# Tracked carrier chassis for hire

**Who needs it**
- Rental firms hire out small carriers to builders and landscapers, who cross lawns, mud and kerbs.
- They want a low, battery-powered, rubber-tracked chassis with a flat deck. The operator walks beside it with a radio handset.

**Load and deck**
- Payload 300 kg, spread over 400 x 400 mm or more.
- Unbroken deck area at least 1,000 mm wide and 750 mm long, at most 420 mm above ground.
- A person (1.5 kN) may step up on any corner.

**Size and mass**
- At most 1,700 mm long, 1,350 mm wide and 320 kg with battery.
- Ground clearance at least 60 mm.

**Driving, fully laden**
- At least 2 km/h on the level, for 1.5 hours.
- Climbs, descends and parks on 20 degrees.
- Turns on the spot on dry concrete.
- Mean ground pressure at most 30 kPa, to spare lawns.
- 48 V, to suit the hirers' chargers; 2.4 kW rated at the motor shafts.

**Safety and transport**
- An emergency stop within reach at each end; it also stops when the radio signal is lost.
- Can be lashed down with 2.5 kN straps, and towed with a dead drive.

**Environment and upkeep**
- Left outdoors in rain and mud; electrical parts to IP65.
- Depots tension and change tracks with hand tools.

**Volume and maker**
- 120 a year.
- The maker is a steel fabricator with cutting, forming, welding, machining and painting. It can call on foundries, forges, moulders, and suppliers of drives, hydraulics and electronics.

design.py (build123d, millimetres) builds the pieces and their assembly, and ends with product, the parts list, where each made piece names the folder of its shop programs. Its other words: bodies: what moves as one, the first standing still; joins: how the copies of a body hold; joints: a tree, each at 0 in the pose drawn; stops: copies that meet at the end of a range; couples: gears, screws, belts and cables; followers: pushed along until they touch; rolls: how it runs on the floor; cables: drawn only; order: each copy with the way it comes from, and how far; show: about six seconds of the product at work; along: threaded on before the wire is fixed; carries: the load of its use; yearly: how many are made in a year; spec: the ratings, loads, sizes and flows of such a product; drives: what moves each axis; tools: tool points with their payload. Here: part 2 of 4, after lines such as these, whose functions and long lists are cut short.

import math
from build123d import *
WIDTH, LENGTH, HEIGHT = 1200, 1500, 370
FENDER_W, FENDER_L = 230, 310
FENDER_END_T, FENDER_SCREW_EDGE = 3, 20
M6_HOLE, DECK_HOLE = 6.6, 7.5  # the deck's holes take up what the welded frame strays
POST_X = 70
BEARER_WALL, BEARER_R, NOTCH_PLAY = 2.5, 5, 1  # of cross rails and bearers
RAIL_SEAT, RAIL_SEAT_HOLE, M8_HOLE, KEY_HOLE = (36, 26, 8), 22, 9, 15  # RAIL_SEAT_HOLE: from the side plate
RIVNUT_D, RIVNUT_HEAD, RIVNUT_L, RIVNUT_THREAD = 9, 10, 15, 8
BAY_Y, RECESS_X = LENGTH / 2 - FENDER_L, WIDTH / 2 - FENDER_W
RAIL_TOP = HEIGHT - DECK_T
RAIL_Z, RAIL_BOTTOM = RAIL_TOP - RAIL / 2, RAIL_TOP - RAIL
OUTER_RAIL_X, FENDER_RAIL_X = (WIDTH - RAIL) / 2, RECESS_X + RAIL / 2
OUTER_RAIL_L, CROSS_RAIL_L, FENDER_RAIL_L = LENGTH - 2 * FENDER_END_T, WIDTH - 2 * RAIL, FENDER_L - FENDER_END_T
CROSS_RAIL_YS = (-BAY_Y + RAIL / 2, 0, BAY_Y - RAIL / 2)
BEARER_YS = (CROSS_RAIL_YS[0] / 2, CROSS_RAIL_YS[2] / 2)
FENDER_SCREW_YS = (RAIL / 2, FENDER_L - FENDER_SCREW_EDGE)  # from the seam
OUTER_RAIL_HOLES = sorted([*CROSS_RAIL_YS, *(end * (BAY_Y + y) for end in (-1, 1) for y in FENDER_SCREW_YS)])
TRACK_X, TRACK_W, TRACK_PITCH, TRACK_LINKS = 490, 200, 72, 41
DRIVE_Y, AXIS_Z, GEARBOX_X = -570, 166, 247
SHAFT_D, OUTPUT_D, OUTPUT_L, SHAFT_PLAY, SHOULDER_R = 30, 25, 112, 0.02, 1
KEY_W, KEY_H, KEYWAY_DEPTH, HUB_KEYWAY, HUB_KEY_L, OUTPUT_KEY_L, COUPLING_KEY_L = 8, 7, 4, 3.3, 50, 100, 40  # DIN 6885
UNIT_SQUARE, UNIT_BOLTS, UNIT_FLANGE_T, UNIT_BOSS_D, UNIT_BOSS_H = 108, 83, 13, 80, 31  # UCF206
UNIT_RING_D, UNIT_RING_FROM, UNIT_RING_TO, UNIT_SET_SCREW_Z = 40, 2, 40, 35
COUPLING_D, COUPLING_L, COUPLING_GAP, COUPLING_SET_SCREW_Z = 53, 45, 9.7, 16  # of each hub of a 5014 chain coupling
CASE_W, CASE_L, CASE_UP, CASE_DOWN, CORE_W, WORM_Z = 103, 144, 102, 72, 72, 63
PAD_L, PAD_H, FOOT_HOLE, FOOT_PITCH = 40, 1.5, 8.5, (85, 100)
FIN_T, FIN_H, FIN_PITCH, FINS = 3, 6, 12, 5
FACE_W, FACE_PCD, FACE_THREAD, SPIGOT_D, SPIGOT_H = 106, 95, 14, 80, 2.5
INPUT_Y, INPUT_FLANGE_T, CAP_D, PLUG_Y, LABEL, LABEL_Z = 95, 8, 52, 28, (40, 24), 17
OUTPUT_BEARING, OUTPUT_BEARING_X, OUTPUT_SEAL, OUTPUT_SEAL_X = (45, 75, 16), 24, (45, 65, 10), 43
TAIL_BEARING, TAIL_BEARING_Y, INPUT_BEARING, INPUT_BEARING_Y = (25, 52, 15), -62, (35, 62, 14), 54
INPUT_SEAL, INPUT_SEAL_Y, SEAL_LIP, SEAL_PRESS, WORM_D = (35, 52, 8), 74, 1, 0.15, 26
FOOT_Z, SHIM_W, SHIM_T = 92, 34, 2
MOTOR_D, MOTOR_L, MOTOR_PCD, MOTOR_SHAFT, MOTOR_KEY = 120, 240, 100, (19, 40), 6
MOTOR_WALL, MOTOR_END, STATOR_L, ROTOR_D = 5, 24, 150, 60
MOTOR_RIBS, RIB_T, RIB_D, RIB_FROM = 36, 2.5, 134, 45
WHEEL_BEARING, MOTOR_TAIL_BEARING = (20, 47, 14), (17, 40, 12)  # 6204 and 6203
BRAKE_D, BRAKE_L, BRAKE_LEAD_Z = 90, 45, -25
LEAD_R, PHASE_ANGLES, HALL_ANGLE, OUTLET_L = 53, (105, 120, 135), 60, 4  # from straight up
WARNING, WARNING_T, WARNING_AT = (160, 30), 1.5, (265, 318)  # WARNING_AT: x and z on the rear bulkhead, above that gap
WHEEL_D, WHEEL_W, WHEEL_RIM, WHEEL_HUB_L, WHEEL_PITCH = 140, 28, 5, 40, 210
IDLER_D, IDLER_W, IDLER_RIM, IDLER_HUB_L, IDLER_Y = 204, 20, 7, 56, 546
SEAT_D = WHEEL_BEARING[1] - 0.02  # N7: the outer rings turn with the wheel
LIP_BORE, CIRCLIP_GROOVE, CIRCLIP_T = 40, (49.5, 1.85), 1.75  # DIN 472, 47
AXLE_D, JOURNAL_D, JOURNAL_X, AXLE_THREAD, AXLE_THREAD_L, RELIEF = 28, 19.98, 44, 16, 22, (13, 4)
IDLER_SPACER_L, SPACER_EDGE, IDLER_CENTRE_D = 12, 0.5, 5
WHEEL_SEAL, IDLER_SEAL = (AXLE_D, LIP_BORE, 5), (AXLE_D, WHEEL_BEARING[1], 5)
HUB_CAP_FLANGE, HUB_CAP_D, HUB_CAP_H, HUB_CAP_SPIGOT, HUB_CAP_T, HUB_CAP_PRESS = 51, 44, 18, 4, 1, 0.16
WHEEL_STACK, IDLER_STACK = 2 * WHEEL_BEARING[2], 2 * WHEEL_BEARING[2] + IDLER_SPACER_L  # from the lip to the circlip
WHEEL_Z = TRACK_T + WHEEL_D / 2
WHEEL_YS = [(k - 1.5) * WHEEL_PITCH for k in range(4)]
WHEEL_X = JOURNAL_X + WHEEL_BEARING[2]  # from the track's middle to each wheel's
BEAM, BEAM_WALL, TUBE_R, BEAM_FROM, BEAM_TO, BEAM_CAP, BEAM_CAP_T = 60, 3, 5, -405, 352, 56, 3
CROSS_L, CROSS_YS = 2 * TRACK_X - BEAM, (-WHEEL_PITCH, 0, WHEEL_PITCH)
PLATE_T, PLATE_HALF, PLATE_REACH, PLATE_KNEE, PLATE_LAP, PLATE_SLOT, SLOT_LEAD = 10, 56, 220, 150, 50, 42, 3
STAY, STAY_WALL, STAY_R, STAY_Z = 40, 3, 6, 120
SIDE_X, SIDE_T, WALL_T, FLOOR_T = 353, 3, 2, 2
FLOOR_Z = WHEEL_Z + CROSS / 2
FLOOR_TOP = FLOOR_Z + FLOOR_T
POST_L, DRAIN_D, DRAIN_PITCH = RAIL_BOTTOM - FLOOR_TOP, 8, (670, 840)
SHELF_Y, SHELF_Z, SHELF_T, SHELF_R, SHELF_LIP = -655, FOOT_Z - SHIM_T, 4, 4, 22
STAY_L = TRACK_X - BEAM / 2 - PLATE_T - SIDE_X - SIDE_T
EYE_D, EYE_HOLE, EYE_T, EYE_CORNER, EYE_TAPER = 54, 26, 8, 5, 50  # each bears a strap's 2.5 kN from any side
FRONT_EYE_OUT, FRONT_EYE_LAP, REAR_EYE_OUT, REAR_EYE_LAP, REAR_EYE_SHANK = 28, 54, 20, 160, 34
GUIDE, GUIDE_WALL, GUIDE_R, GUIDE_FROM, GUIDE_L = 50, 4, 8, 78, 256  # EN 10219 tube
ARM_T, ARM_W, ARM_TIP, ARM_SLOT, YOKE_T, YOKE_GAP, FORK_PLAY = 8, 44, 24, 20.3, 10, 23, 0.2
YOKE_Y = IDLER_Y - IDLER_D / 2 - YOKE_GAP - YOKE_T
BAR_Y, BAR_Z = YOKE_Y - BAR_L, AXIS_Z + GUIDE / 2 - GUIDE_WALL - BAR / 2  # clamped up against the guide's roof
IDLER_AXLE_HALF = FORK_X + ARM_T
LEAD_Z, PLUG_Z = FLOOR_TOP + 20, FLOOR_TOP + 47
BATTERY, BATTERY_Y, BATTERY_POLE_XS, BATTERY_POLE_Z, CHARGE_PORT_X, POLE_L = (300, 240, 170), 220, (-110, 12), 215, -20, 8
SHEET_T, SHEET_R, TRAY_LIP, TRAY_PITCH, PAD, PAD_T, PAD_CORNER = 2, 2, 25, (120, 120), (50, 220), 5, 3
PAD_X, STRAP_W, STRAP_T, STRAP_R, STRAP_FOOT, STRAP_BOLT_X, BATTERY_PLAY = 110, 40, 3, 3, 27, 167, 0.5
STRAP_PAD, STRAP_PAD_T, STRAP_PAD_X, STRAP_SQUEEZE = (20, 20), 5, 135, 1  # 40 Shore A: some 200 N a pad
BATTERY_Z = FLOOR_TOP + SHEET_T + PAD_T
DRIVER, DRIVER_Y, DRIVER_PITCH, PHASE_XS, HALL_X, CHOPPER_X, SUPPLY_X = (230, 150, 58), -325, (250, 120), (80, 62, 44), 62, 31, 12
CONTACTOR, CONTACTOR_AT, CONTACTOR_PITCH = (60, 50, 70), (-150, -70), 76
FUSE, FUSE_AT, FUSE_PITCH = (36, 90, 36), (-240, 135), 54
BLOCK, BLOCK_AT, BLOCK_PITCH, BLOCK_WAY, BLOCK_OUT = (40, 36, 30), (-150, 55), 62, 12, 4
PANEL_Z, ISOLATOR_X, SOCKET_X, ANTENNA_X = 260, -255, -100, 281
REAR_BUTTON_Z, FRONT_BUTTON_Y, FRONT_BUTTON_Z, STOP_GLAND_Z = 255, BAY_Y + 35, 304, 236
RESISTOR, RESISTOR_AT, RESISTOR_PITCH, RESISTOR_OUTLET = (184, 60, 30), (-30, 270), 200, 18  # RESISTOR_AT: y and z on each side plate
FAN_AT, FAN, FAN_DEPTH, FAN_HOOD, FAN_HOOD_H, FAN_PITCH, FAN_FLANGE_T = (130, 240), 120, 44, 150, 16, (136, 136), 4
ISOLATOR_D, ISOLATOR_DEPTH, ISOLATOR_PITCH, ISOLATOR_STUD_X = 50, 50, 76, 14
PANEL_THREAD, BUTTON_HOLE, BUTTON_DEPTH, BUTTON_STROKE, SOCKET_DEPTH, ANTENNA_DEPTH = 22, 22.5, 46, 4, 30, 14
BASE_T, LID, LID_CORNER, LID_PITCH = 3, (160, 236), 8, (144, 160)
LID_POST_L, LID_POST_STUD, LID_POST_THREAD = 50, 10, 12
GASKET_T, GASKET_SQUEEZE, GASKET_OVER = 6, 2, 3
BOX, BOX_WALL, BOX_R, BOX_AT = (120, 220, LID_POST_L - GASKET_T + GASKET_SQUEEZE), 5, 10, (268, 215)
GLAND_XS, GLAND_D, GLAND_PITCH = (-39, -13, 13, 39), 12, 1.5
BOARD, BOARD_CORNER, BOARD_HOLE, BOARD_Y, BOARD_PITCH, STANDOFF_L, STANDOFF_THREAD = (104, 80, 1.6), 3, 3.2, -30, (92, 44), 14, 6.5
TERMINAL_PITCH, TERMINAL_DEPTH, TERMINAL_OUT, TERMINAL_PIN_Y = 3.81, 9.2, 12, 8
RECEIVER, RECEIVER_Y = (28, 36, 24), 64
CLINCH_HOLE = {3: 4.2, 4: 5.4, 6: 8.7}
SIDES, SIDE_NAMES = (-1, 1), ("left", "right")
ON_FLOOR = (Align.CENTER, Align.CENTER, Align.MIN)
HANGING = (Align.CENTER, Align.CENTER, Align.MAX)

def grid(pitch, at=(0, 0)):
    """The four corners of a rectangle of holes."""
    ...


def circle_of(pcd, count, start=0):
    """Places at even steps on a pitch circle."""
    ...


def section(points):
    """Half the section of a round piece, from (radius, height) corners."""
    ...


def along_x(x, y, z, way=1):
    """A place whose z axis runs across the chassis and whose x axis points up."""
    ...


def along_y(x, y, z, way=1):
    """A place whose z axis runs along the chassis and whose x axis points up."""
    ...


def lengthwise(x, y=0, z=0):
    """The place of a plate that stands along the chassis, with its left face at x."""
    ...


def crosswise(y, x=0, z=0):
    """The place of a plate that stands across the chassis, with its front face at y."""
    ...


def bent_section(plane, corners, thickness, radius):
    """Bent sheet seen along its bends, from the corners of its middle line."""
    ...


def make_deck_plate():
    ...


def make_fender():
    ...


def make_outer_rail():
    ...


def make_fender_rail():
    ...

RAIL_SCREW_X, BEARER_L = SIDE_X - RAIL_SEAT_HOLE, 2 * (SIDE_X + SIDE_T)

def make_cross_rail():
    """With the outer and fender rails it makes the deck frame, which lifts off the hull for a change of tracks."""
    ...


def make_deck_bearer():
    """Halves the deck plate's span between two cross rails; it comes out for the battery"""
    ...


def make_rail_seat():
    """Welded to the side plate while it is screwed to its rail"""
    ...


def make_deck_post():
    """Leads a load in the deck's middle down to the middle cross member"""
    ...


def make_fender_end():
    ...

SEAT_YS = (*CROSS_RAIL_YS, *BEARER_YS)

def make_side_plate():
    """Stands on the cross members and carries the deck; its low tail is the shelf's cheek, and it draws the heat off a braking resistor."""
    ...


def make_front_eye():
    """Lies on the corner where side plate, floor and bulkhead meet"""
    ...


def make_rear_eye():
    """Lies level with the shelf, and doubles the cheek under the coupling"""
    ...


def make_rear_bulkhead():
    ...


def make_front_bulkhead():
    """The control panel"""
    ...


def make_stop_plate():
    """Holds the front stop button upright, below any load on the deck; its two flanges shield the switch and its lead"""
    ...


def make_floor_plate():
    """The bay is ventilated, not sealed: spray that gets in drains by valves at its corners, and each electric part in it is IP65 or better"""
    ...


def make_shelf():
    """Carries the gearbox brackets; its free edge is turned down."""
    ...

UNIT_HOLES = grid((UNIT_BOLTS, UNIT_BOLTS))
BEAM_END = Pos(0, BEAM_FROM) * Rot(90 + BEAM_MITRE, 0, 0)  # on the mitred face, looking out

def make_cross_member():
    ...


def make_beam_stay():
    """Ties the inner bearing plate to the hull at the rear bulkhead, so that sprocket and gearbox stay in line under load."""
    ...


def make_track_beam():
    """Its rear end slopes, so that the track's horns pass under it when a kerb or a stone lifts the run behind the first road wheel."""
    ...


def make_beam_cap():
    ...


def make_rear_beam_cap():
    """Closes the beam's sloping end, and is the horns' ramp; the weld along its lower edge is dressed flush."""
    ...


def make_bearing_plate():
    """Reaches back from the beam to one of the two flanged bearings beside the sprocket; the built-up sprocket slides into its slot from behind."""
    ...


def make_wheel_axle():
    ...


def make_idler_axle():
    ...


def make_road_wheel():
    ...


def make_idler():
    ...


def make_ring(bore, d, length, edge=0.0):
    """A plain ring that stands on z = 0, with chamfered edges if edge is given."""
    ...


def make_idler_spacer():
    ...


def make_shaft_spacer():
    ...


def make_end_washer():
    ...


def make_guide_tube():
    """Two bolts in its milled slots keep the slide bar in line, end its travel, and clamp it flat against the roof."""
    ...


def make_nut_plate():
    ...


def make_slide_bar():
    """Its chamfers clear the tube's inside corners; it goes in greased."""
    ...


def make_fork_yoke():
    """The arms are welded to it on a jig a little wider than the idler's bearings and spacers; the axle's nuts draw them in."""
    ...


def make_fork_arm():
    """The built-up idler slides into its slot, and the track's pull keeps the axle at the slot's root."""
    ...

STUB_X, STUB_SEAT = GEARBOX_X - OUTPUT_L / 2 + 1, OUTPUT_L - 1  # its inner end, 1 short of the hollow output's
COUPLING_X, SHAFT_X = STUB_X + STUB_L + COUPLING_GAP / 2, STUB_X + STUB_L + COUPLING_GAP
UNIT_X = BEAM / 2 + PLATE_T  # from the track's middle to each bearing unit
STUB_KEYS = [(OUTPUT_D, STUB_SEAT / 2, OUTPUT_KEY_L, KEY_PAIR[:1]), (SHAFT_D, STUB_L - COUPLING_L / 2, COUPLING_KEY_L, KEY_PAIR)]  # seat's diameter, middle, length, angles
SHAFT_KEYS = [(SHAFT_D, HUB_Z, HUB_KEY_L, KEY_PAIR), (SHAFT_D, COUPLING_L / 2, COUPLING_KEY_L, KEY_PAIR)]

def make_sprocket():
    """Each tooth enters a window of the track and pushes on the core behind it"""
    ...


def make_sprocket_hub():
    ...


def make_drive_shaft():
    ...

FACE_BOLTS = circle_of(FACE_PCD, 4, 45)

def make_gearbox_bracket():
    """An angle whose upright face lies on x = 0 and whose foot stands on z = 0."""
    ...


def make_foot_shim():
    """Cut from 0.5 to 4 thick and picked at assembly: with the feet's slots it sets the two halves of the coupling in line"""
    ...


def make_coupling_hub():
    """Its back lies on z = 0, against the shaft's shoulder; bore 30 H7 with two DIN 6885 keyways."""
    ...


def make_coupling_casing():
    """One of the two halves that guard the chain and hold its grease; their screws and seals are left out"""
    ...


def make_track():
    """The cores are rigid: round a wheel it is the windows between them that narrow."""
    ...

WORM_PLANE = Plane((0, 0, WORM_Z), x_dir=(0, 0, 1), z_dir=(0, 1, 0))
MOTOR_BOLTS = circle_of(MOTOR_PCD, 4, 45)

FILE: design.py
def make_gearbox_housing():
    """Die-cast case: a finned core between two framed sides, with mounting pads at the corners."""
    high, middle, side_w = CASE_UP + CASE_DOWN, (CASE_UP - CASE_DOWN) / 2, (CASE_W - CORE_W) / 2
    side_x = (CASE_W - side_w) / 2
    with BuildPart() as housing:
        with BuildSketch(Plane.YZ) as core:
            with Locations((0, middle)):
                Rectangle(CASE_L - 2 * FIN_H - 2 * PAD_H, high - 2 * FIN_H - 2 * PAD_H + 2)
            fillet(core.vertices().group_by(Axis.Y)[0], 55)
        extrude(amount=CORE_W / 2, both=True)
        with Locations((0, 0, middle)):
            with GridLocations(FIN_PITCH, 0, FINS, 1):
                Box(FIN_T, CASE_L - 2 * PAD_H, high - 2 * PAD_H)
            with GridLocations(2 * side_x, 0, 2, 1):
                Box(side_w, CASE_L - 2 * PAD_H, high - 2 * PAD_H)
        with Locations([(x, y, z) for x, y in grid((2 * side_x, CASE_L - PAD_L)) for z in (CASE_UP - PAD_L / 2, PAD_L / 2 - CASE_DOWN)]):
            Box(side_w, PAD_L, PAD_L)
        with Locations([(0, end * (CASE_L / 2 - PAD_H - 2.5), CASE_UP - PAD_H) for end in SIDES]):
            Box(CORE_W, 5, 12, align=HANGING)  # cross ribs
        # Sides: a pocket, and in it the bolting face with its eight lobes and its spigot
        for side in SIDES:
            with BuildSketch(Plane(along_x(side * (CORE_W / 2 + 3), 0, middle, side))):
                RectangleRounded(high - 18, CASE_L - 18, 6)
            extrude(amount=side_w, mode=Mode.SUBTRACT)
        with BuildSketch(Plane.YZ):
            Circle(FACE_PCD / 2 - 1)
            with Locations(circle_of(FACE_PCD, 8)):
                Circle(8)
        extrude(amount=FACE_W / 2, both=True)
        with Locations(along_x(0, 0, 0)):
            Cylinder(SPIGOT_D / 2, FACE_W + 2 * SPIGOT_H)
        # Worm barrel, input flange, seats of the oil plug and the rating plate
        with BuildSketch(WORM_PLANE.offset(-CASE_L / 2)):
            Circle(CAP_D / 2 + 4)
        extrude(amount=CASE_L)
        with BuildSketch(WORM_PLANE.offset(CASE_L / 4)):
            Circle(INPUT_BEARING[1] / 2 + 4)
        extrude(amount=INPUT_Y - CASE_L / 4)
        with BuildSketch(WORM_PLANE.offset(INPUT_Y)):
            Circle(MOTOR_D / 2)
            with Locations(MOTOR_BOLTS):
                Circle(6.6 / 2, mode=Mode.SUBTRACT)
        extrude(amount=-INPUT_FLANGE_T)
        with Locations((0, PLUG_Y, CASE_UP - PAD_H)):
            Cylinder(13, 10, align=HANGING)
        with Locations((0, PAD_H - CASE_L / 2, LABEL_Z)):
            Box(LABEL[0] + 2, 8, LABEL[1] + 2, align=(Align.CENTER, Align.MIN, Align.CENTER))
        # Oil room, bearing and seal seats
        for d, half in ((104, 20), (OUTPUT_BEARING[1], OUTPUT_BEARING_X + OUTPUT_BEARING[2]), (OUTPUT_SEAL[1], OUTPUT_L / 2)):
            with Locations(along_x(0, 0, 0)):
                Cylinder(d / 2, 2 * half, mode=Mode.SUBTRACT)
        tail, front = TAIL_BEARING_Y + TAIL_BEARING[2], INPUT_BEARING_Y + INPUT_BEARING[2]
        for d, start, end in ((CAP_D, -CASE_L / 2, tail), (44, tail, INPUT_BEARING_Y), (INPUT_BEARING[1], INPUT_BEARING_Y, front),
                              (INPUT_SEAL[1], front, INPUT_Y), (SPIGOT_D, INPUT_Y - 4, INPUT_Y)):
            with BuildSketch(WORM_PLANE.offset(start)):
                Circle(d / 2)
            extrude(amount=end - start, mode=Mode.SUBTRACT)
        with Locations((0, PLUG_Y, CASE_UP)):
            Cylinder(12 / 2, CASE_UP - WORM_Z, align=HANGING, mode=Mode.SUBTRACT)
        # Foot holes with a cored pocket on each side, tapped side faces, room for the motor bolts
        for z in (CASE_UP, -CASE_DOWN):
            with BuildSketch(Plane.XY.offset(z)):
                with Locations(grid(FOOT_PITCH)):
                    Circle(FOOT_HOLE / 2)
            extrude(amount=10, both=True, mode=Mode.SUBTRACT)
        with Locations([(x, y + dy, CASE_UP) for x, y in grid(FOOT_PITCH) for dy in (-12, 12)]):
            Box(8, 7, 5, align=HANGING, mode=Mode.SUBTRACT)
        with Locations([along_x(side * FACE_W / 2, y, z, side) for side in SIDES for y, z in FACE_BOLTS]):
            Hole(8 / 2, FACE_THREAD)  # M8
        with Locations([(math.copysign(abs(x) + 6, x), CASE_L / 2, WORM_Z + z) for x, z in MOTOR_BOLTS]):
            Box(26, 12, 15, mode=Mode.SUBTRACT)
    return housing.part


def make_worm():
    """Its thread is drawn at the pitch diameter; the hollow end takes the motor's shaft and key"""
    tail, end = TAIL_BEARING_Y + TAIL_BEARING[2], INPUT_Y - 5
    bore_from = INPUT_Y - MOTOR_SHAFT[1] - 2
    with BuildPart() as worm:
        revolve(section([(0, TAIL_BEARING_Y), (TAIL_BEARING[0] / 2, TAIL_BEARING_Y), (TAIL_BEARING[0] / 2, tail), (16, tail), (16, tail + 6),
                         (WORM_D / 2, tail + 9), (WORM_D / 2, INPUT_BEARING_Y - 13), (20, INPUT_BEARING_Y - 6), (20, INPUT_BEARING_Y),
                         (INPUT_BEARING[0] / 2, INPUT_BEARING_Y), (INPUT_BEARING[0] / 2, end), (MOTOR_SHAFT[0] / 2 + 0.5, end),
                         (MOTOR_SHAFT[0] / 2, end - 0.5), (MOTOR_SHAFT[0] / 2, bore_from), (0, bore_from)]), Axis.Z)
        with Locations((0, 0, bore_from)):
            Box(MOTOR_SHAFT[0] / 2 + 2.8, MOTOR_KEY, MOTOR_SHAFT[1], align=(Align.MIN, Align.CENTER, Align.MIN), mode=Mode.SUBTRACT)
    return worm.part


def make_worm_wheel():
    """Bronze rim on the hollow output shaft, 25 H8 with a DIN 6885 keyway"""
    bore, shaft, rim = OUTPUT_D / 2, OUTPUT_BEARING[0] / 2, WORM_Z - WORM_D / 2 - 0.5
    with BuildPart() as wheel:
        revolve(section([(bore, 0), (rim, 0), (rim, 14), (27, 14), (27, OUTPUT_BEARING_X), (shaft, OUTPUT_BEARING_X), (shaft, OUTPUT_L / 2),
                         (bore + SHOULDER_R, OUTPUT_L / 2), (bore, OUTPUT_L / 2 - SHOULDER_R)]), Axis.Z)
        mirror(about=Plane.XY)
        Box(bore + HUB_KEYWAY, KEY_W, OUTPUT_L, align=(Align.MIN, Align.CENTER, Align.CENTER), mode=Mode.SUBTRACT)
    return wheel.part


def make_worm_cap():
    with BuildPart() as cap:
        revolve(section([(0, 1), (CAP_D / 2 - 4, 1), (CAP_D / 2 - 3, 0), (CAP_D / 2, 0), (CAP_D / 2, 7), (CAP_D / 2 - 3, 7), (CAP_D / 2 - 3, 3), (0, 3)]), Axis.Z)
    return cap.part


def make_oil_plug():
    with BuildPart() as plug:
        Cylinder(10, 5, align=ON_FLOOR)
        chamfer(plug.edges().sort_by(Axis.Z)[-1], 1)
        Cylinder(12 / 2, 10, align=HANGING)
        with BuildSketch(Plane.XY.offset(5)):
            RegularPolygon(3, 6, major_radius=False)
        extrude(amount=-5, mode=Mode.SUBTRACT)
    return plug.part


def make_rating_plate():
    with BuildPart() as plate:
        with BuildSketch():
            RectangleRounded(*LABEL, 2)
        extrude(amount=0.8)
    return plate.part


def make_shaft_seal(bore, d, width):
    """DIN 3760, drawn free: its lip is smaller than the shaft, and its rim larger than the seat"""
    lip, rim = bore / 2 - SEAL_LIP, d / 2 + SEAL_PRESS
    with BuildPart() as seal:
        revolve(section([(lip, 2), (bore / 2 + 0.5, 0), (bore / 2 + 2, 0), (bore / 2 + 2, width - 2), (d / 2 - 2, width - 2), (d / 2 - 2, 0), (rim, 0),
                         (rim, width), (bore / 2 + 1, width)]), Axis.Z)
    return seal.part


# ======== Motor with brake, bought
MOTOR_TAIL = MOTOR_L - MOTOR_END
OUTLETS = [(LEAD_R * math.cos(math.radians(a)), side * LEAD_R * math.sin(math.radians(a))) for side in SIDES for a in (*PHASE_ANGLES, HALL_ANGLE)]
BRAKE_DISC_Z = MOTOR_L + 6


def make_motor_case():
    r, front_seat, tail_seat = MOTOR_D / 2, WHEEL_BEARING[1] / 2, MOTOR_TAIL_BEARING[1] / 2
    with BuildPart() as case:
        revolve(section([(11, -3), (SPIGOT_D / 2 - 0.5, -3), (SPIGOT_D / 2 - 0.02, -2.5), (SPIGOT_D / 2 - 0.02, 0), (r - 1, 0), (r, 1), (r, MOTOR_END), (r - 1, MOTOR_END),
                         (r - 1, MOTOR_TAIL), (r, MOTOR_TAIL), (r, MOTOR_L - 1), (r - 1, MOTOR_L), (10, MOTOR_L),
                         (10, MOTOR_TAIL + MOTOR_TAIL_BEARING[2] + 2), (tail_seat - 3, MOTOR_TAIL + MOTOR_TAIL_BEARING[2] + 2),
                         (tail_seat - 3, MOTOR_TAIL + MOTOR_TAIL_BEARING[2]), (tail_seat, MOTOR_TAIL + MOTOR_TAIL_BEARING[2]), (tail_seat, MOTOR_TAIL),
                         (r - MOTOR_WALL, MOTOR_TAIL), (r - MOTOR_WALL, MOTOR_END), (front_seat, MOTOR_END), (front_seat, MOTOR_END - WHEEL_BEARING[2]),
                         (front_seat - 3, MOTOR_END - WHEEL_BEARING[2]), (front_seat - 3, MOTOR_END - WHEEL_BEARING[2] - 2), (11, MOTOR_END - WHEEL_BEARING[2] - 2)]), Axis.Z)
        with BuildSketch(Plane.XY.offset(RIB_FROM)):
            with PolarLocations(RIB_D / 2, MOTOR_RIBS):
                Rectangle(RIB_D / 2 - r + 2, RIB_T, align=(Align.MAX, Align.CENTER))
        extrude(amount=MOTOR_TAIL - RIB_FROM - 1)  # cooling ribs
        with Locations([(x, y, 0) for x, y in MOTOR_BOLTS]):
            Cylinder(6 / 2, 12, align=ON_FLOOR, mode=Mode.SUBTRACT)  # M6
        with Locations([(x, y, MOTOR_L) for x, y in OUTLETS]):
            Cylinder(4.5, OUTLET_L, align=ON_FLOOR)  # lead outlets for either hand
    return case.part


def make_motor_stator():
    """Lamination stack with the end turns of its winding"""
    bore, r, half = ROTOR_D / 2 + 0.5, MOTOR_D / 2 - MOTOR_WALL, STATOR_L / 2
    with BuildPart() as stator:
        revolve(section([(bore, 0), (r, 0), (r, half), (r - 6, half), (r - 8, half + 14), (bore + 5, half + 14), (bore + 3, half), (bore, half)]), Axis.Z)
        mirror(about=Plane.XY)
    return stator.part


def make_motor_rotor():
    """Shaft with its key and its magnets"""
    out, front, tail = MOTOR_SHAFT[0] / 2 - 0.01, WHEEL_BEARING[0] / 2, MOTOR_TAIL_BEARING[0] / 2
    start, end = (MOTOR_L - STATOR_L) / 2, (MOTOR_L + STATOR_L) / 2
    with BuildPart() as rotor:
        revolve(section([(0, -MOTOR_SHAFT[1]), (out - 0.5, -MOTOR_SHAFT[1]), (out, 0.5 - MOTOR_SHAFT[1]), (out, 0), (front, 0), (front, MOTOR_END), (13, MOTOR_END), (13, start),
                         (ROTOR_D / 2, start), (ROTOR_D / 2, end), (11, end), (11, MOTOR_TAIL), (tail, MOTOR_TAIL), (tail, BRAKE_DISC_Z + 8), (0, BRAKE_DISC_Z + 8)]), Axis.Z)
        with BuildSketch(Plane.YZ.offset(MOTOR_SHAFT[0] / 2 - 3.5)):
            with Locations((0, -MOTOR_SHAFT[1] / 2 - 2)):
                SlotOverall(32, MOTOR_KEY, rotation=90)
        extrude(amount=MOTOR_KEY)
    return rotor.part


def make_brake():
    """Magnet body and springs of the brake, round the room for its disc"""
    with BuildPart() as brake:
        Cylinder(BRAKE_D / 2, BRAKE_L, align=ON_FLOOR)
        chamfer(brake.edges().sort_by(Axis.Z)[-1], 3)
        revolve(section([(0, 0), (12, 0), (12, 5.8), (38, 5.8), (38, 12.2), (12, 12.2), (12, 16), (0, 16)]), Axis.Z, mode=Mode.SUBTRACT)
        with Locations((BRAKE_LEAD_Z, 0, BRAKE_L)):
            Cylinder(4.5, OUTLET_L, align=ON_FLOOR)
    return brake.part


# ======== Bearings, keys and fasteners, bought
def race(bore, d):
    """The diameter at which a ball bearing's inner ring ends."""
    return round(bore + 0.32 * (d - bore), 1)


def make_inner_ring(bore, d, width):
    r, middle = race(bore, d) / 2, width / 2
    with BuildPart() as ring:
        revolve(section([(bore / 2, 0), (r, 0), (r, middle - 2.5), (r - 1.2, middle - 1), (r - 1.2, middle + 1), (r, middle + 2.5), (r, width), (bore / 2, width)]), Axis.Z)
    return ring.part


def make_outer_ring(bore, d, width):
    """With its seals, and its balls as a ridge that runs in the inner ring's groove"""
    inside, seal, middle = race(bore, d) / 2 + 0.3, d / 2 - 3.5, width / 2
    with BuildPart() as ring:
        revolve(section([(inside, 0.3), (seal, 0.3), (seal, 0), (d / 2 - 0.3, 0), (d / 2, 0.3), (d / 2, width - 0.3), (d / 2 - 0.3, width),
                         (seal, width), (seal, width - 0.3), (inside, width - 0.3),
                         (inside, middle + 2.8), (inside - 1.45, middle + 1), (inside - 1.45, middle - 1), (inside, middle - 2.8)]), Axis.Z)
    return ring.part


def make_bearing_housing():
    """Cast housing of a UCF206 with the insert's outer ring."""
    with BuildPart() as housing:
        with BuildSketch():
            RectangleRounded(UNIT_SQUARE, UNIT_SQUARE, (UNIT_SQUARE - UNIT_BOLTS) / 2)
            with Locations(UNIT_HOLES):
                Circle(12 / 2, mode=Mode.SUBTRACT)
        extrude(amount=UNIT_FLANGE_T)
        Cylinder(UNIT_BOSS_D / 2, UNIT_BOSS_H, align=ON_FLOOR)
        fillet(housing.edges().group_by(Axis.Z)[-1], 4)
        revolve(section([(0, 0), (28, 0), (28, 9), (UNIT_RING_D / 2 + 0.1, 9), (UNIT_RING_D / 2 + 0.1, 27), (28, 27), (28, UNIT_BOSS_H), (0, UNIT_BOSS_H)]),
                Axis.Z, mode=Mode.SUBTRACT)
    return housing.part


def make_bearing_insert():
    """The UCF206's wide inner ring, tapped for its set screw."""
    with BuildPart() as ring:
        with BuildSketch(Plane.XY.offset(UNIT_RING_FROM)):
            Circle(UNIT_RING_D / 2)
            Circle(SHAFT_D / 2, mode=Mode.SUBTRACT)
        extrude(amount=UNIT_RING_TO - UNIT_RING_FROM)
        chamfer(ring.edges().filter_by(GeomType.CIRCLE).group_by(SortBy.RADIUS)[0], SHOULDER_R)
        with BuildSketch(Plane.YZ.shift_origin((0, 0, UNIT_SET_SCREW_Z))):
            Circle(6 / 2)
        extrude(amount=UNIT_RING_D, mode=Mode.SUBTRACT)
    return ring.part


def make_circlip():
    with BuildPart() as clip:
        with BuildSketch():
            Circle(CIRCLIP_GROOVE[0] / 2)
            with Locations((1, 0)):
                Circle(21.3, mode=Mode.SUBTRACT)
            with Locations([(19.5, end * 7.5) for end in SIDES]):
                Circle(3.5)
                Circle(1.25, mode=Mode.SUBTRACT)
            with Locations((22, 0)):
                Rectangle(12, 8.4, mode=Mode.SUBTRACT)
        extrude(amount=CIRCLIP_T)
    return clip.part


def make_hub_cap():
    """Drawn steel, shown free; its bead stands on z = 0, and its thin spigot springs into the wheel's bore."""
    spigot, r, t = (SEAT_D + HUB_CAP_PRESS) / 2, HUB_CAP_D / 2, HUB_CAP_T
    with BuildPart() as cap:
        revolve(section([(spigot - t, -HUB_CAP_SPIGOT), (spigot - 0.4, -HUB_CAP_SPIGOT), (spigot, 0.5 - HUB_CAP_SPIGOT), (spigot, 0), (HUB_CAP_FLANGE / 2, 0), (HUB_CAP_FLANGE / 2, 2 * t), (r, 2 * t),
                         (r, HUB_CAP_H - 4), (r - 4, HUB_CAP_H), (0, HUB_CAP_H), (0, HUB_CAP_H - t), (r - 4.4, HUB_CAP_H - t), (r - t, HUB_CAP_H - 4.4), (r - t, t), (spigot - t, t)]), Axis.Z)
    return cap.part


def make_key(length):
    """DIN 6885 A: it lies along z from 0 and stands on x = 0."""
    with BuildPart() as key:
        with BuildSketch(Plane.YZ):
            with Locations((0, length / 2)):
                SlotOverall(length, KEY_W, rotation=90)
        extrude(amount=KEY_H)
    return key.part


HEXAGON = {6: (10, 4), 8: (13, 5.3), 10: (16, 6.4), 16: (24, 10)}  # across flats, head height
WASHERS = {8: (8.4, 16, 1.6), 10: (10.5, 20, 2), 16: (17, 28, 2.5)}  # the last is of the small series, to clear a 6204's seal
LOCKNUTS = {8: (13, 6.8, 9.2), 16: (24, 10.5, 16)}  # across flats, hexagon, overall
BUTTON_HEADS = {4: (7.6, 2.2, 2.5), 6: (10.5, 3.3, 4)}  # head, height, key
CAP_HEADS = {3: (5.5, 2.5), 8: (13, 6)}  # head, key


def shank(d, length):
    return [(0, -length), (d / 2 - 0.1 * min(d, 6), -length), (d / 2, 0.1 * min(d, 6) - length), (d / 2, 0)]


def hexagon(flats):
    with BuildSketch() as outline:
        RegularPolygon(flats / 2, 6, major_radius=False)
    return outline.sketch


def make_hex_bolt(d, length):
    with BuildPart() as bolt:
        extrude(hexagon(HEXAGON[d][0]), amount=HEXAGON[d][1])
        revolve(section([*shank(d, length), (0, 0)]), Axis.Z)
    return bolt.part


def make_cap_screw(d, length):
    head, key = CAP_HEADS[d]
    with BuildPart() as screw:
        revolve(section([*shank(d, length), (head / 2, 0), (head / 2, 0.9 * d), (head / 2 - 0.1 * d, d), (0, d)]), Axis.Z)
        extrude(Pos(0, 0, d) * hexagon(key), amount=-0.55 * d, mode=Mode.SUBTRACT)
    return screw.part


def make_button_screw(d, length):
    head, high, key = BUTTON_HEADS[d]
    with BuildPart() as screw:
        with BuildSketch(Plane.XZ):
            with BuildLine():
                Polyline((0.62 * key, high), (0, high), *shank(d, length), (head / 2, 0), (head / 2, 0.15 * high))
                RadiusArc((head / 2, 0.15 * high), (0.62 * key, high), -0.55 * head)
            make_face()
        revolve(axis=Axis.Z)
        extrude(Pos(0, 0, high) * hexagon(key), amount=-0.6 * high, mode=Mode.SUBTRACT)
    return screw.part


def make_set_screw(d, length):
    with BuildPart() as screw:
        revolve(section([*shank(d, length), (0, 0)]), Axis.Z)
        extrude(hexagon(d / 2), amount=-0.4 * d, mode=Mode.SUBTRACT)
    return screw.part


def make_nut(d, flats, high, overall=0):
    """With overall: a locknut, whose collar holds the nylon ring."""
    with BuildPart() as nut:
        extrude(hexagon(flats), amount=high)
        if overall:
            revolve(section([(0, high), (0.47 * flats, high), (0.4 * flats, overall), (0, overall)]), Axis.Z)
        Hole(d / 2)
    return nut.part


def make_rivet_nut():
    sink, r = (RIVNUT_HEAD - RIVNUT_D) / 2, RIVNUT_D / 2
    with BuildPart() as nut:
        revolve(section([(3.2, 0), (3.2, RIVNUT_THREAD - RIVNUT_L), (3, RIVNUT_THREAD - RIVNUT_L), (3, -RIVNUT_L), (r - 0.5, -RIVNUT_L),
                         (r, 0.5 - RIVNUT_L), (r, -sink), (RIVNUT_HEAD / 2, 0)]), Axis.Z)
    return nut.part


def make_clinch_nut(d, body, high):
    with BuildPart() as nut:
        revolve(section([(d / 2, -0.9), (CLINCH_HOLE[d] / 2, -0.9), (CLINCH_HOLE[d] / 2, 0), (body / 2, 0), (body / 2, high), (d / 2, high)]), Axis.Z)
    return nut.part


def make_lid_post():
    with BuildPart() as post:
        extrude(hexagon(HEXAGON[6][0]), amount=LID_POST_L)
        revolve(section([*shank(6, LID_POST_STUD), (0, 0)]), Axis.Z)
        with Locations((0, 0, LID_POST_L)):
            Hole(6 / 2, LID_POST_THREAD)  # M6
    return post.part


def make_standoff():
    with BuildPart() as standoff:
        Cylinder(CLINCH_HOLE[3] / 2, STANDOFF_L, align=ON_FLOOR)
        with Locations((0, 0, STANDOFF_L)):
            Hole(3 / 2, STANDOFF_THREAD)  # M3
    return standoff.part


def make_gland():
    with BuildPart() as gland:
        extrude(hexagon(15), amount=3.5)
        revolve(section([(0, -8), (GLAND_D / 2, -8), (GLAND_D / 2, 5.5), (8.3, 5.5), (8.3, 17), (6, 22), (0, 22)]), Axis.Z)
        Hole(5 / 2)
    return gland.part


# ======== Battery mount and control box
TRAY_HALF, STRAP_HALF = BATTERY[1] / 2 + BATTERY_PLAY, BATTERY[0] / 2 + BATTERY_PLAY  # inside
STRAP_H = BATTERY_Z - FLOOR_TOP + BATTERY[2] + STRAP_PAD_T - STRAP_SQUEEZE  # inside
STRAP_YS = [BATTERY_Y + end * TRAY_PITCH[1] / 2 for end in SIDES]
GLAND_Z = LEAD_Z - FLOOR_TOP
GLANDS = [(x, end) for end in SIDES for x in GLAND_XS]  # place across, and which end wall
POLES = (5, 7, 2, 2, 4, 2, 5, 4)  # of the terminal behind each gland: supply, driver, two brakes; rear stop, fan, receiver, front stop
TERMINAL_PIECES = {2: "Two-pole terminal", 4: "Four-pole terminal", 5: "Five-pole terminal", 7: "Seven-pole terminal"}
BOARD_POSTS, STANDOFFS = grid(BOARD_PITCH), grid(BOARD_PITCH, (0, BOARD_Y))


def make_battery_tray():
    half, middle = TRAY_HALF + SHEET_T / 2, SHEET_T / 2
    with BuildPart() as tray:
        extrude(bent_section(Plane.YZ, [(-half, TRAY_LIP), (-half, middle), (half, middle), (half, TRAY_LIP)], SHEET_T, SHEET_R), amount=BATTERY[0] / 2, both=True)
        with Locations(grid(TRAY_PITCH)):
            Hole(M6_HOLE / 2)
    return tray.part


def make_battery_strap():
    leg, foot, top, middle = STRAP_HALF + STRAP_T / 2, STRAP_HALF + STRAP_FOOT, STRAP_H + STRAP_T / 2, STRAP_T / 2
    corners = [(-foot, middle), (-leg, middle), (-leg, top), (leg, top), (leg, middle), (foot, middle)]
    with BuildPart() as strap:
        extrude(bent_section(Plane.XZ, corners, STRAP_T, STRAP_R), amount=STRAP_W / 2, both=True)
        with Locations([(side * STRAP_BOLT_X, 0) for side in SIDES]):
            Hole(M6_HOLE / 2)
    return strap.part


def make_pad(size, thickness):
    with BuildPart() as pad:
        with BuildSketch():
            RectangleRounded(*size, PAD_CORNER)
        extrude(amount=thickness)
    return pad.part


def make_battery_pad():
    return make_pad(PAD, PAD_T)


def make_strap_pad():
    """Drawn free; it sits next to the strap's leg, where the strap is stiff."""
    return make_pad(STRAP_PAD, STRAP_PAD_T)


def lid_outline():
    with BuildSketch() as outline:
        RectangleRounded(*LID, LID_CORNER)
        with Locations(grid(LID_PITCH)):
            Circle(M6_HOLE / 2, mode=Mode.SUBTRACT)
    return outline.sketch


def make_box_base():
    """Its fixing holes lie outside the wall, and blind standoffs close the four inside it."""
    with BuildPart() as base:
        extrude(lid_outline(), amount=BASE_T)
        with Locations(STANDOFFS):
            Hole(CLINCH_HOLE[3] / 2)
    return base.part


def make_box_wall():
    """A slice of rectangular tube, welded to the base all round."""
    with BuildPart() as wall:
        with BuildSketch():
            RectangleRounded(*BOX[:2], BOX_R)
            offset(amount=-BOX_WALL, mode=Mode.SUBTRACT)
        extrude(amount=BOX[2])
        with Locations([along_y(x, end * BOX[1] / 2, GLAND_Z - BASE_T, end) for x, end in GLANDS]):
            Hole(GLAND_D / 2, BOX_WALL)  # M12 x 1.5
    return wall.part


def make_box_lid():
    with BuildPart() as lid:
        extrude(lid_outline(), amount=SHEET_T)
    return lid.part


def make_lid_gasket():
    """Drawn free; the lid's posts set its squeeze."""
    with BuildPart() as gasket:
        with BuildSketch():
            RectangleRounded(BOX[0] + 2 * GASKET_OVER, BOX[1] + 2 * GASKET_OVER, BOX_R + GASKET_OVER)
            offset(amount=-BOX_WALL - 2 * GASKET_OVER, mode=Mode.SUBTRACT)
        extrude(amount=GASKET_T)
    return gasket.part


def make_interface_board():
    with BuildPart() as board:
        with BuildSketch():
            RectangleRounded(*BOARD[:2], BOARD_CORNER)
            with Locations(BOARD_POSTS):
                Circle(BOARD_HOLE / 2, mode=Mode.SUBTRACT)
        extrude(amount=BOARD[2])
    return board.part


# ======== Electrics, bought
def make_terminal_block(poles):
    """A keyed header with its screw plug, which overhangs the board's edge at y = 0."""
    width = (poles - 1) * TERMINAL_PITCH + 5.2
    with BuildPart() as block:
        Box(width, TERMINAL_DEPTH, 7.3, align=(Align.CENTER, Align.MAX, Align.MIN))
        Box(width - 0.6, TERMINAL_OUT, 11, align=(Align.CENTER, Align.MIN, Align.MIN))
        with Locations((0, TERMINAL_OUT / 2, 11)), GridLocations(TERMINAL_PITCH, 0, poles, 1):
            Hole(1.4, 2)
    return block.part


def make_battery():
    with BuildPart() as battery:
        Box(*BATTERY, align=ON_FLOOR)
        fillet(battery.edges().filter_by(Axis.Z), 8)
        with Locations([along_y(x, -BATTERY[1] / 2, BATTERY_POLE_Z - BATTERY_Z, -1) for x in BATTERY_POLE_XS]):
            Cylinder(11, POLE_L, align=ON_FLOOR)  # shrouded plus and minus sockets
        with Locations(along_y(CHARGE_PORT_X, BATTERY[1] / 2, BATTERY_POLE_Z - BATTERY_Z)):
            Box(10, 16, POLE_L, align=ON_FLOOR)
    return battery.part


def make_motor_driver():
    """Two bridges and the braking chopper in a finned case, with the power terminals and the signal sockets on its front."""
    with BuildPart() as driver:
        with BuildSketch():
            RectangleRounded(DRIVER_PITCH[0] + 18, DRIVER[1], 5)
            with Locations(grid(DRIVER_PITCH)):
                Circle(M6_HOLE / 2, mode=Mode.SUBTRACT)
        extrude(amount=3)
        Box(DRIVER[0] - 44, DRIVER[1], DRIVER[2], align=ON_FLOOR)
        with GridLocations(0, 12, 1, 13):
            Box(DRIVER[0], 3, DRIVER[2] - 4, align=ON_FLOOR)
        with Locations([along_y(side * x, DRIVER[1] / 2, LEAD_Z - FLOOR_TOP) for side in SIDES for x in (*PHASE_XS, SUPPLY_X)]):
            Box(16, 14, POLE_L, align=ON_FLOOR)
        with Locations([along_y(x, DRIVER[1] / 2, PLUG_Z - FLOOR_TOP) for x in (-HALL_X, -CHOPPER_X, 0, CHOPPER_X, HALL_X)]):
            Box(10, 22, POLE_L, align=ON_FLOOR)
    return driver.part


def make_braking_resistor():
    """A grooved aluminium case with a lug at each end; its lead leaves beside one of them."""
    with BuildPart() as resistor:
        with BuildSketch():
            RectangleRounded(RESISTOR_PITCH + 16, 20, 3)
            with GridLocations(RESISTOR_PITCH, 0, 2, 1):
                Circle(M6_HOLE / 2, mode=Mode.SUBTRACT)
        extrude(amount=3)
        Box(*RESISTOR, align=ON_FLOOR)
        with Locations((0, 0, RESISTOR[2])), GridLocations(0, 8, 1, 7):
            Box(RESISTOR[0], 4, 3, align=HANGING, mode=Mode.SUBTRACT)
        with Locations(along_x(RESISTOR[0] / 2, RESISTOR_OUTLET, RESISTOR[2] / 2)):
            Cylinder(4.5, OUTLET_L, align=ON_FLOOR)
    return resistor.part


def make_contactor():
    with BuildPart() as contactor:
        with BuildSketch():
            SlotOverall(CONTACTOR_PITCH + 16, 24, rotation=90)
            with GridLocations(0, CONTACTOR_PITCH, 1, 2):
                Circle(M6_HOLE / 2, mode=Mode.SUBTRACT)
        extrude(amount=3)
        with BuildSketch():
            RectangleRounded(*CONTACTOR[:2], 10)
        extrude(amount=CONTACTOR[2])
        with Locations([along_x(side * CONTACTOR[0] / 2, 0, LEAD_Z - FLOOR_TOP, side) for side in SIDES]):
            Cylinder(9, POLE_L, align=ON_FLOOR)  # main terminals
        with Locations(along_y(0, CONTACTOR[1] / 2, PLUG_Z - FLOOR_TOP)):
            Box(10, 16, 5, align=ON_FLOOR)  # coil terminals
    return contactor.part


def make_fuse_holder():
    with BuildPart() as holder:
        with BuildSketch():
            SlotOverall(FUSE_PITCH + 16, 24)
            with GridLocations(FUSE_PITCH, 0, 2, 1):
                Circle(M6_HOLE / 2, mode=Mode.SUBTRACT)
        extrude(amount=3)
        Box(*FUSE, align=ON_FLOOR)
        chamfer(holder.edges().group_by(Axis.Z)[-1], 4)
        with Locations([along_y(0, end * FUSE[1] / 2, LEAD_Z - FLOOR_TOP, end) for end in SIDES]):
            Cylinder(8, POLE_L, align=ON_FLOOR)
    return holder.part


def make_control_fuse_block():
    with BuildPart() as block:
        with BuildSketch():
            SlotOverall(BLOCK_PITCH + 16, 16)
            with GridLocations(BLOCK_PITCH, 0, 2, 1):
                Circle(M6_HOLE / 2, mode=Mode.SUBTRACT)
        extrude(amount=3)
        Box(*BLOCK, align=ON_FLOOR)
        chamfer(block.edges().group_by(Axis.Z)[-1], 2)
        with Locations(along_x(BLOCK[0] / 2, 0, LEAD_Z - FLOOR_TOP), along_y(0, -BLOCK[1] / 2, LEAD_Z - FLOOR_TOP, -1)):
            Box(10, 2 * BLOCK_WAY + 8, BLOCK_OUT, align=ON_FLOOR)  # wire entries
    return block.part


def make_isolator():
    with BuildPart() as isolator:
        with BuildSketch():
            RectangleRounded(ISOLATOR_D + 12, ISOLATOR_PITCH + 16, 12)
            with GridLocations(0, ISOLATOR_PITCH, 1, 2):
                Circle(M6_HOLE / 2, mode=Mode.SUBTRACT)
        extrude(amount=3)
        revolve(section([(0, POLE_L - ISOLATOR_DEPTH), (ISOLATOR_D / 2, POLE_L - ISOLATOR_DEPTH), (ISOLATOR_D / 2, 3), (14, 16), (7.05, 16), (7.05, -6), (0, -6)]), Axis.Z)
        Cylinder(7.05, 12, mode=Mode.SUBTRACT)
        with Locations([(0, side * ISOLATOR_STUD_X, -ISOLATOR_DEPTH) for side in SIDES]):
            Cylinder(8, POLE_L, align=ON_FLOOR)
    return isolator.part


def make_isolator_key():
    with BuildPart() as key:
        revolve(section([(0, -6), (7, -6), (7, 16), (11, 16), (11, 22), (0, 22)]), Axis.Z)
        with BuildSketch(Plane.XY.offset(22)):
            SlotOverall(48, 10)
        extrude(amount=16)
    return key.part


def make_stop_switch():
    r = PANEL_THREAD / 2
    with BuildPart() as switch:
        revolve(section([(0, -BUTTON_DEPTH), (r - 1, -BUTTON_DEPTH), (r - 1, -14), (r, -14), (r, 0), (15, 0), (15, 10), (7.05, 10),
                         (7.05, -BUTTON_STROKE - 5), (0, -BUTTON_STROKE - 5)]), Axis.Z)
    return switch.part


def make_stop_button():
    under = 10 + BUTTON_STROKE
    with BuildPart() as button:
        revolve(section([(0, -4), (7, -4), (7, under), (20, under), (20, under + 12), (0, under + 12)]), Axis.Z)
        fillet(button.edges().sort_by(Axis.Z)[-1], 7)
    return button.part


def make_charge_socket():
    r = PANEL_THREAD / 2
    with BuildPart() as socket:
        revolve(section([(0, -SOCKET_DEPTH), (r - 2, -SOCKET_DEPTH), (r - 2, -14), (r, -14), (r, 0), (14, 0), (14, 4), (r, 4), (r, 12), (0, 12)]), Axis.Z)
        with Locations((0, 0, 12)), GridLocations(0, 7, 1, 2):
            Hole(1.5, 10)  # sunk contacts: the battery's side is live
    return socket.part

def make_antenna():
    with BuildPart() as antenna:
        Cylinder(23, 16, align=ON_FLOOR)
        fillet(antenna.edges().sort_by(Axis.Z)[-1], 9)
        Cylinder(GLAND_D / 2, ANTENNA_DEPTH, align=HANGING)
    return antenna.part


def make_filter_fan():
    """Blows in through a louvred hood, over the battery and along the motors; impeller and filter mat are left out"""
    with BuildPart() as fan:
        with BuildSketch():
            RectangleRounded(FAN_HOOD, FAN_HOOD, 6)
            with Locations(grid(FAN_PITCH)):
                Circle(4.5 / 2, mode=Mode.SUBTRACT)
        extrude(amount=FAN_FLANGE_T)
        with BuildSketch():
            RectangleRounded(FAN, FAN, 8)
        extrude(amount=FAN_HOOD_H)
        with BuildSketch():
            RectangleRounded(FAN, FAN, 8)
        extrude(amount=-FAN_DEPTH)
        with BuildSketch(Plane.XY.offset(-FAN_DEPTH)):
            Circle(FAN / 2 - 3)
            Circle(FAN / 5, mode=Mode.SUBTRACT)
            with PolarLocations(0, 2, 45, 180):
                Rectangle(FAN, 4, mode=Mode.SUBTRACT)
        extrude(amount=FAN_DEPTH + FAN_FLANGE_T, mode=Mode.SUBTRACT)
        with Locations((0, 0, FAN_FLANGE_T)), GridLocations(11, 0, 10, 1):
            Box(8, FAN - 12, FAN_HOOD_H, align=ON_FLOOR, mode=Mode.SUBTRACT)
    return fan.part


def make_receiver():
    with BuildPart() as receiver:
        Box(*RECEIVER, align=ON_FLOOR)
        fillet(receiver.edges().filter_by(Axis.Z), 3)
    return receiver.part


def make_warning_plate():
    """Seen over the gearbox by whoever opens the coupling beside it"""
    return make_pad(WARNING, WARNING_T)


def make_drain_valve():
    """Its slit tip lets water out and none in; drawn shut."""
    r = DRAIN_D / 2
    with BuildPart() as valve:
        revolve(section([(r - 1.5, 1), (r + 2, 1), (r + 2, 0), (r + 0.2, 0), (r + 0.2, -FLOOR_T), (r + 0.7, -FLOOR_T), (r - 0.5, -FLOOR_T - 3),
                         (1, -14), (0, -14), (0, -12), (r - 1.5, -FLOOR_T - 2)]), Axis.Z)
    return valve.part


def make_cable_clip():
    eye = LEAD_Z - FLOOR_TOP
    with BuildPart() as clip:
        Box(20, 20, 2, align=ON_FLOOR)
        with BuildSketch(Plane.XZ):
            Rectangle(4, eye, align=(Align.CENTER, Align.MIN))
            with Locations((0, eye)):
                Circle(5.5)
                Circle(3.7, mode=Mode.SUBTRACT)
        extrude(amount=4, both=True)
    return clip.part


# ======== Places, left side first
GEARBOXES = [Pos(side * GEARBOX_X, DRIVE_Y, AXIS_Z) for side in SIDES]
WORMS = [place * Location(WORM_PLANE) for place in GEARBOXES]
MOTORS = [place * Pos(0, 0, INPUT_Y) for place in WORMS]
OUTPUTS = [place * along_x(0, 0, 0, face) for place in GEARBOXES for face in SIDES]
BRACKETS = [Pos(side * GEARBOX_X + face * FACE_W / 2, DRIVE_Y, FOOT_Z) * Rot(0, 0, 90 - 90 * face) for side in SIDES for face in SIDES]
SHAFTS = [along_x(side * SHAFT_X, DRIVE_Y, AXIS_Z, side) for side in SIDES]
STUBS = [along_x(side * STUB_X, DRIVE_Y, AXIS_Z, side) for side in SIDES]
COUPLINGS = [along_x(side * COUPLING_X, DRIVE_Y, AXIS_Z) for side in SIDES]
COUPLING_HUBS = [along_x(side * (COUPLING_X + face * (COUPLING_GAP / 2 + COUPLING_L)), DRIVE_Y, AXIS_Z, -side * face) for side in SIDES for face in SIDES]  # gearbox's, sprocket's
OUTPUT_KEYS, HUB_KEYS, COUPLING_KEYS = ([places[k] * Rot(0, 0, angle) * Pos(d / 2 - KEYWAY_DEPTH, 0, middle - length / 2)
                                         for k in range(2) for places, (d, middle, length, angles) in seats for angle in angles]
                                        for seats in ([(STUBS, STUB_KEYS[0])], [(SHAFTS, SHAFT_KEYS[0])], [(STUBS, STUB_KEYS[1]), (SHAFTS, SHAFT_KEYS[1])]))
HUBS = [along_x(side * TRACK_X, DRIVE_Y, AXIS_Z) for side in SIDES]
UNITS = [along_x(side * (TRACK_X + face * UNIT_X), DRIVE_Y, AXIS_Z, side * face) for side in SIDES for face in SIDES]  # inner, outer
WHEELS = [along_x(side * (TRACK_X + face * WHEEL_X), y, WHEEL_Z, side * face) for side in SIDES for y in WHEEL_YS for face in SIDES]
IDLERS = [along_x(side * TRACK_X, IDLER_Y, AXIS_Z, side) for side in SIDES]
IDLER_ENDS = [along_x(side * TRACK_X + face * IDLER_AXLE_HALF, IDLER_Y, AXIS_Z, face) for side in SIDES for face in SIDES]
BEARING_W = WHEEL_BEARING[2]
WHEEL_BEARINGS = [place * Pos(0, 0, z) for place in WHEELS for z in (-BEARING_W, 0)] + \
                 [place * Pos(0, 0, z) for place in IDLERS for z in (-BEARING_W - IDLER_SPACER_L / 2, IDLER_SPACER_L / 2)]
CIRCLIPS = [place * Pos(0, 0, WHEEL_STACK / 2) for place in WHEELS] + [place * Pos(0, 0, IDLER_STACK / 2) for place in IDLERS]
LIP_SEALS = [place * Rot(180, 0, 0) * Pos(0, 0, hub_l / 2 - WHEEL_SEAL[2]) for places, hub_l in ((WHEELS, WHEEL_HUB_L), (IDLERS, IDLER_HUB_L)) for place in places]
AXLE_ENDS = [place * Pos(0, 0, BEARING_W) for place in WHEELS] + IDLER_ENDS
CORNERS = [(side, end) for side in SIDES for end in SIDES]
DECK_SCREWS = [(side * OUTER_RAIL_X, y) for side in SIDES for y in OUTER_RAIL_HOLES] + \
              [(side * FENDER_RAIL_X, end * (BAY_Y + y)) for side, end in CORNERS for y in FENDER_SCREW_YS]
BOX_PLACE = Pos(*BOX_AT, FLOOR_TOP)
BOARD_PLACE = BOX_PLACE * Pos(0, BOARD_Y, STANDOFF_L)
GLAND_PLACES = [BOX_PLACE * along_y(x, end * BOX[1] / 2, GLAND_Z, end) for x, end in GLANDS] + [along_y(0, BAY_Y - WALL_T, STOP_GLAND_Z, -1)]
TERMINALS = [BOARD_PLACE * Pos(x, end * BOARD[1] / 2, BOARD[2]) * Rot(0, 0, 90 - 90 * end) for x, end in GLANDS]
LID_Z = BASE_T + LID_POST_L
SCREW_SEATS = [3] * 4 + [SHEET_T] * 4 + [3] * 6 + [STRAP_T] * 4  # what each floor screw passes through
BEHIND_PANEL = BAY_Y - WALL_T
BUTTONS = [along_y(0, -BAY_Y, REAR_BUTTON_Z, -1), Pos(0, FRONT_BUTTON_Y, FRONT_BUTTON_Z)]  # rear, front
PANEL_NUTS = [*(place * Rot(180, 0, 0) * Pos(0, 0, wall) for place, wall in zip(BUTTONS, (WALL_T, SHEET_T))), along_y(SOCKET_X, BEHIND_PANEL, PANEL_Z, -1)]
RESISTORS = [Location(Plane((side * SIDE_X, *RESISTOR_AT), x_dir=(0, -1, 0), z_dir=(-side, 0, 0))) for side in SIDES]
EYE_XS = (-SIDE_X - SIDE_T - EYE_T, SIDE_X + SIDE_T)
RAIL_SCREWS = [(side * RAIL_SCREW_X, y, RAIL_BOTTOM + BEARER_WALL) for y in SEAT_YS for side in SIDES]

if __name__ == "__main__":
    fender, fender_rail, fender_end, outer_rail, cross_rail = make_fender(), make_fender_rail(), make_fender_end(), make_outer_rail(), make_cross_rail()
    side_plate, cross_member, beam, beam_cap, bearing_plate = make_side_plate(), make_cross_member(), make_track_beam(), make_beam_cap(), make_bearing_plate()
    wheel_axle, road_wheel, idler, idler_axle, idler_spacer = make_wheel_axle(), make_road_wheel(), make_idler(), make_idler_axle(), make_idler_spacer()
    guide, nut_plate, slide_bar, yoke, fork_arm = make_guide_tube(), make_nut_plate(), make_slide_bar(), make_fork_yoke(), make_fork_arm()
    sprocket, hub, shaft, shaft_spacer, end_washer = make_sprocket(), make_sprocket_hub(), make_drive_shaft(), make_shaft_spacer(), make_end_washer()
    track, bracket, housing, worm, worm_wheel = make_track(), make_gearbox_bracket(), make_gearbox_housing(), make_worm(), make_worm_wheel()
    motor_case, stator, rotor, brake = make_motor_case(), make_motor_stator(), make_motor_rotor(), make_brake()
    wheel_seal, hub_cap, rail_seat, rail_screw = make_shaft_seal(*WHEEL_SEAL), make_hub_cap(), make_rail_seat(), make_cap_screw(8, 12)
    coupling_hub, casing, coupling_key, shim = make_coupling_hub(), make_coupling_casing(), make_key(COUPLING_KEY_L), make_foot_shim()
    unit_housing, unit_insert, circlip, strap, pad = make_bearing_housing(), make_bearing_insert(), make_circlip(), make_battery_strap(), make_battery_pad()
    inner_ring, outer_ring = make_inner_ring(*WHEEL_BEARING), make_outer_ring(*WHEEL_BEARING)
    washer = {d: make_ring(*sizes) for d, sizes in WASHERS.items()}
    locknut = {d: make_nut(d, *sizes) for d, sizes in LOCKNUTS.items()}
    rivet_nut, clinch_nut, gland, cable_clip = make_rivet_nut(), make_clinch_nut(6, 11, 4), make_gland(), make_cable_clip()
    deck_screw, floor_screw, hub_screw = make_button_screw(6, 20), make_button_screw(6, 10), make_cap_screw(8, 25)
    unit_bolt, face_bolt, foot_bolt, motor_bolt = make_hex_bolt(10, 25), make_hex_bolt(8, 20), make_hex_bolt(8, 25), make_hex_bolt(6, 16)

    assembly = Compound(children=[
        Pos(0, 0, RAIL_TOP) * make_deck_plate(),  # Deck plate
        *[Pos(side * (WIDTH - FENDER_W) / 2, end * BAY_Y, RAIL_TOP) * Rot(0, 0, 90 - 90 * end) * fender for side, end in CORNERS],  # Fender
        *[Pos(x, y, HEIGHT) * deck_screw for x, y in DECK_SCREWS],  # Deck screw
        *[Pos(x, y, RAIL_TOP) * rivet_nut for x, y in DECK_SCREWS],  # Rivet nut
        *[Pos(side * OUTER_RAIL_X, 0, RAIL_Z) * outer_rail for side in SIDES],  # Outer rail
        *[Pos(0, y, RAIL_Z) * Rot(0, 0, 90) * cross_rail for y in CROSS_RAIL_YS],  # Cross rail
        *[Pos(side * FENDER_RAIL_X, end * BAY_Y, RAIL_Z) * Rot(0, 0, 90 - 90 * end) * fender_rail for side, end in CORNERS],  # Fender rail
        *[crosswise(end * OUTER_RAIL_L / 2 + (end > 0) * FENDER_END_T, side * (WIDTH - FENDER_W) / 2, RAIL_Z) * fender_end for side, end in CORNERS],  # Fender end
        *[Pos(0, y, RAIL_Z) * Rot(0, 0, 90) * make_deck_bearer() for y in BEARER_YS],  # Deck bearer
        *[Pos(side * SIDE_X, y, RAIL_BOTTOM - RAIL_SEAT[2]) * Rot(0, 0, 90 - 90 * side) * rail_seat for side in SIDES for y in SEAT_YS],  # Rail seat
        *[Pos(*spot) * rail_screw for spot in RAIL_SCREWS],  # Rail screw
        *[Pos(side * POST_X, 0, FLOOR_TOP) * Rot(90, 0, 0) * make_deck_post() for side in SIDES],  # Deck post
        *[lengthwise(x) * side_plate for x in (-SIDE_X - SIDE_T, SIDE_X)],  # Side plate
        *[lengthwise(x + EYE_T, BAY_Y + FRONT_EYE_OUT, FLOOR_Z + EYE_D / 2) * Rot(0, 180, 0) * make_front_eye() for x in EYE_XS],  # Front eye
        *[lengthwise(x, SHELF_Y - REAR_EYE_OUT, SHELF_Z - SHELF_LIP + EYE_D / 2) * make_rear_eye() for x in EYE_XS],  # Rear eye
        crosswise(WALL_T - BAY_Y) * make_rear_bulkhead(),  # Rear bulkhead
        crosswise(BAY_Y) * make_front_bulkhead(),  # Front bulkhead
        Pos(0, BAY_Y, FRONT_BUTTON_Z - SHEET_T) * make_stop_plate(),  # Stop plate
        Pos(0, 0, FLOOR_Z) * make_floor_plate(),  # Floor plate
        Pos(0, 0, SHELF_Z - SHELF_T) * make_shelf(),  # Shelf
        *[Pos(0, y, WHEEL_Z) * Rot(0, 0, 90) * cross_member for y in CROSS_YS],  # Cross member
        *[Pos(side * TRACK_X, 0, WHEEL_Z) * beam for side in SIDES],  # Track beam
        *[crosswise(BEAM_TO + BEAM_CAP_T, side * TRACK_X, WHEEL_Z) * beam_cap for side in SIDES],  # Beam cap
        *[Pos(side * TRACK_X, 0, WHEEL_Z) * BEAM_END * make_rear_beam_cap() for side in SIDES],  # Rear beam cap
        *[lengthwise(side * (TRACK_X + face * (BEAM + PLATE_T) / 2) - PLATE_T / 2, DRIVE_Y, AXIS_Z) * bearing_plate for side, face in CORNERS],  # Bearing plate
        *[Pos(side * (SIDE_X + SIDE_T + STAY_L / 2), -BAY_Y, STAY_Z) * Rot(0, 0, 90) * make_beam_stay() for side in SIDES],  # Beam stay
        *[along_x(side * TRACK_X, y, WHEEL_Z) * wheel_axle for side in SIDES for y in WHEEL_YS],  # Wheel axle
        *[place * road_wheel for place in WHEELS],  # Road wheel
        *[place * inner_ring for place in WHEEL_BEARINGS],  # Wheel bearing inner ring
        *[place * outer_ring for place in WHEEL_BEARINGS],  # Wheel bearing outer ring
        *[place * circlip for place in CIRCLIPS],  # Circlip
        *[place * wheel_seal for place in LIP_SEALS],  # Wheel seal
        *[place * Pos(0, 0, IDLER_HUB_L / 2 - IDLER_SEAL[2]) * make_shaft_seal(*IDLER_SEAL) for place in IDLERS],  # Idler seal
        *[place * Pos(0, 0, WHEEL_HUB_L / 2) * hub_cap for place in WHEELS],  # Hub cap
        *[place * washer[AXLE_THREAD] for place in AXLE_ENDS],  # Axle washer
        *[place * Pos(0, 0, WASHERS[AXLE_THREAD][2]) * locknut[AXLE_THREAD] for place in AXLE_ENDS],  # Axle nut
        *[Pos(side * TRACK_X, GUIDE_FROM, AXIS_Z) * guide for side in SIDES],  # Guide tube
        *[crosswise(GUIDE_FROM, side * TRACK_X, AXIS_Z) * nut_plate for side in SIDES],  # Nut plate
        *[Pos(side * TRACK_X, BAR_Y, BAR_Z) * slide_bar for side in SIDES],  # Slide bar
        *[crosswise(YOKE_Y + YOKE_T, side * TRACK_X, AXIS_Z) * yoke for side in SIDES],  # Fork yoke
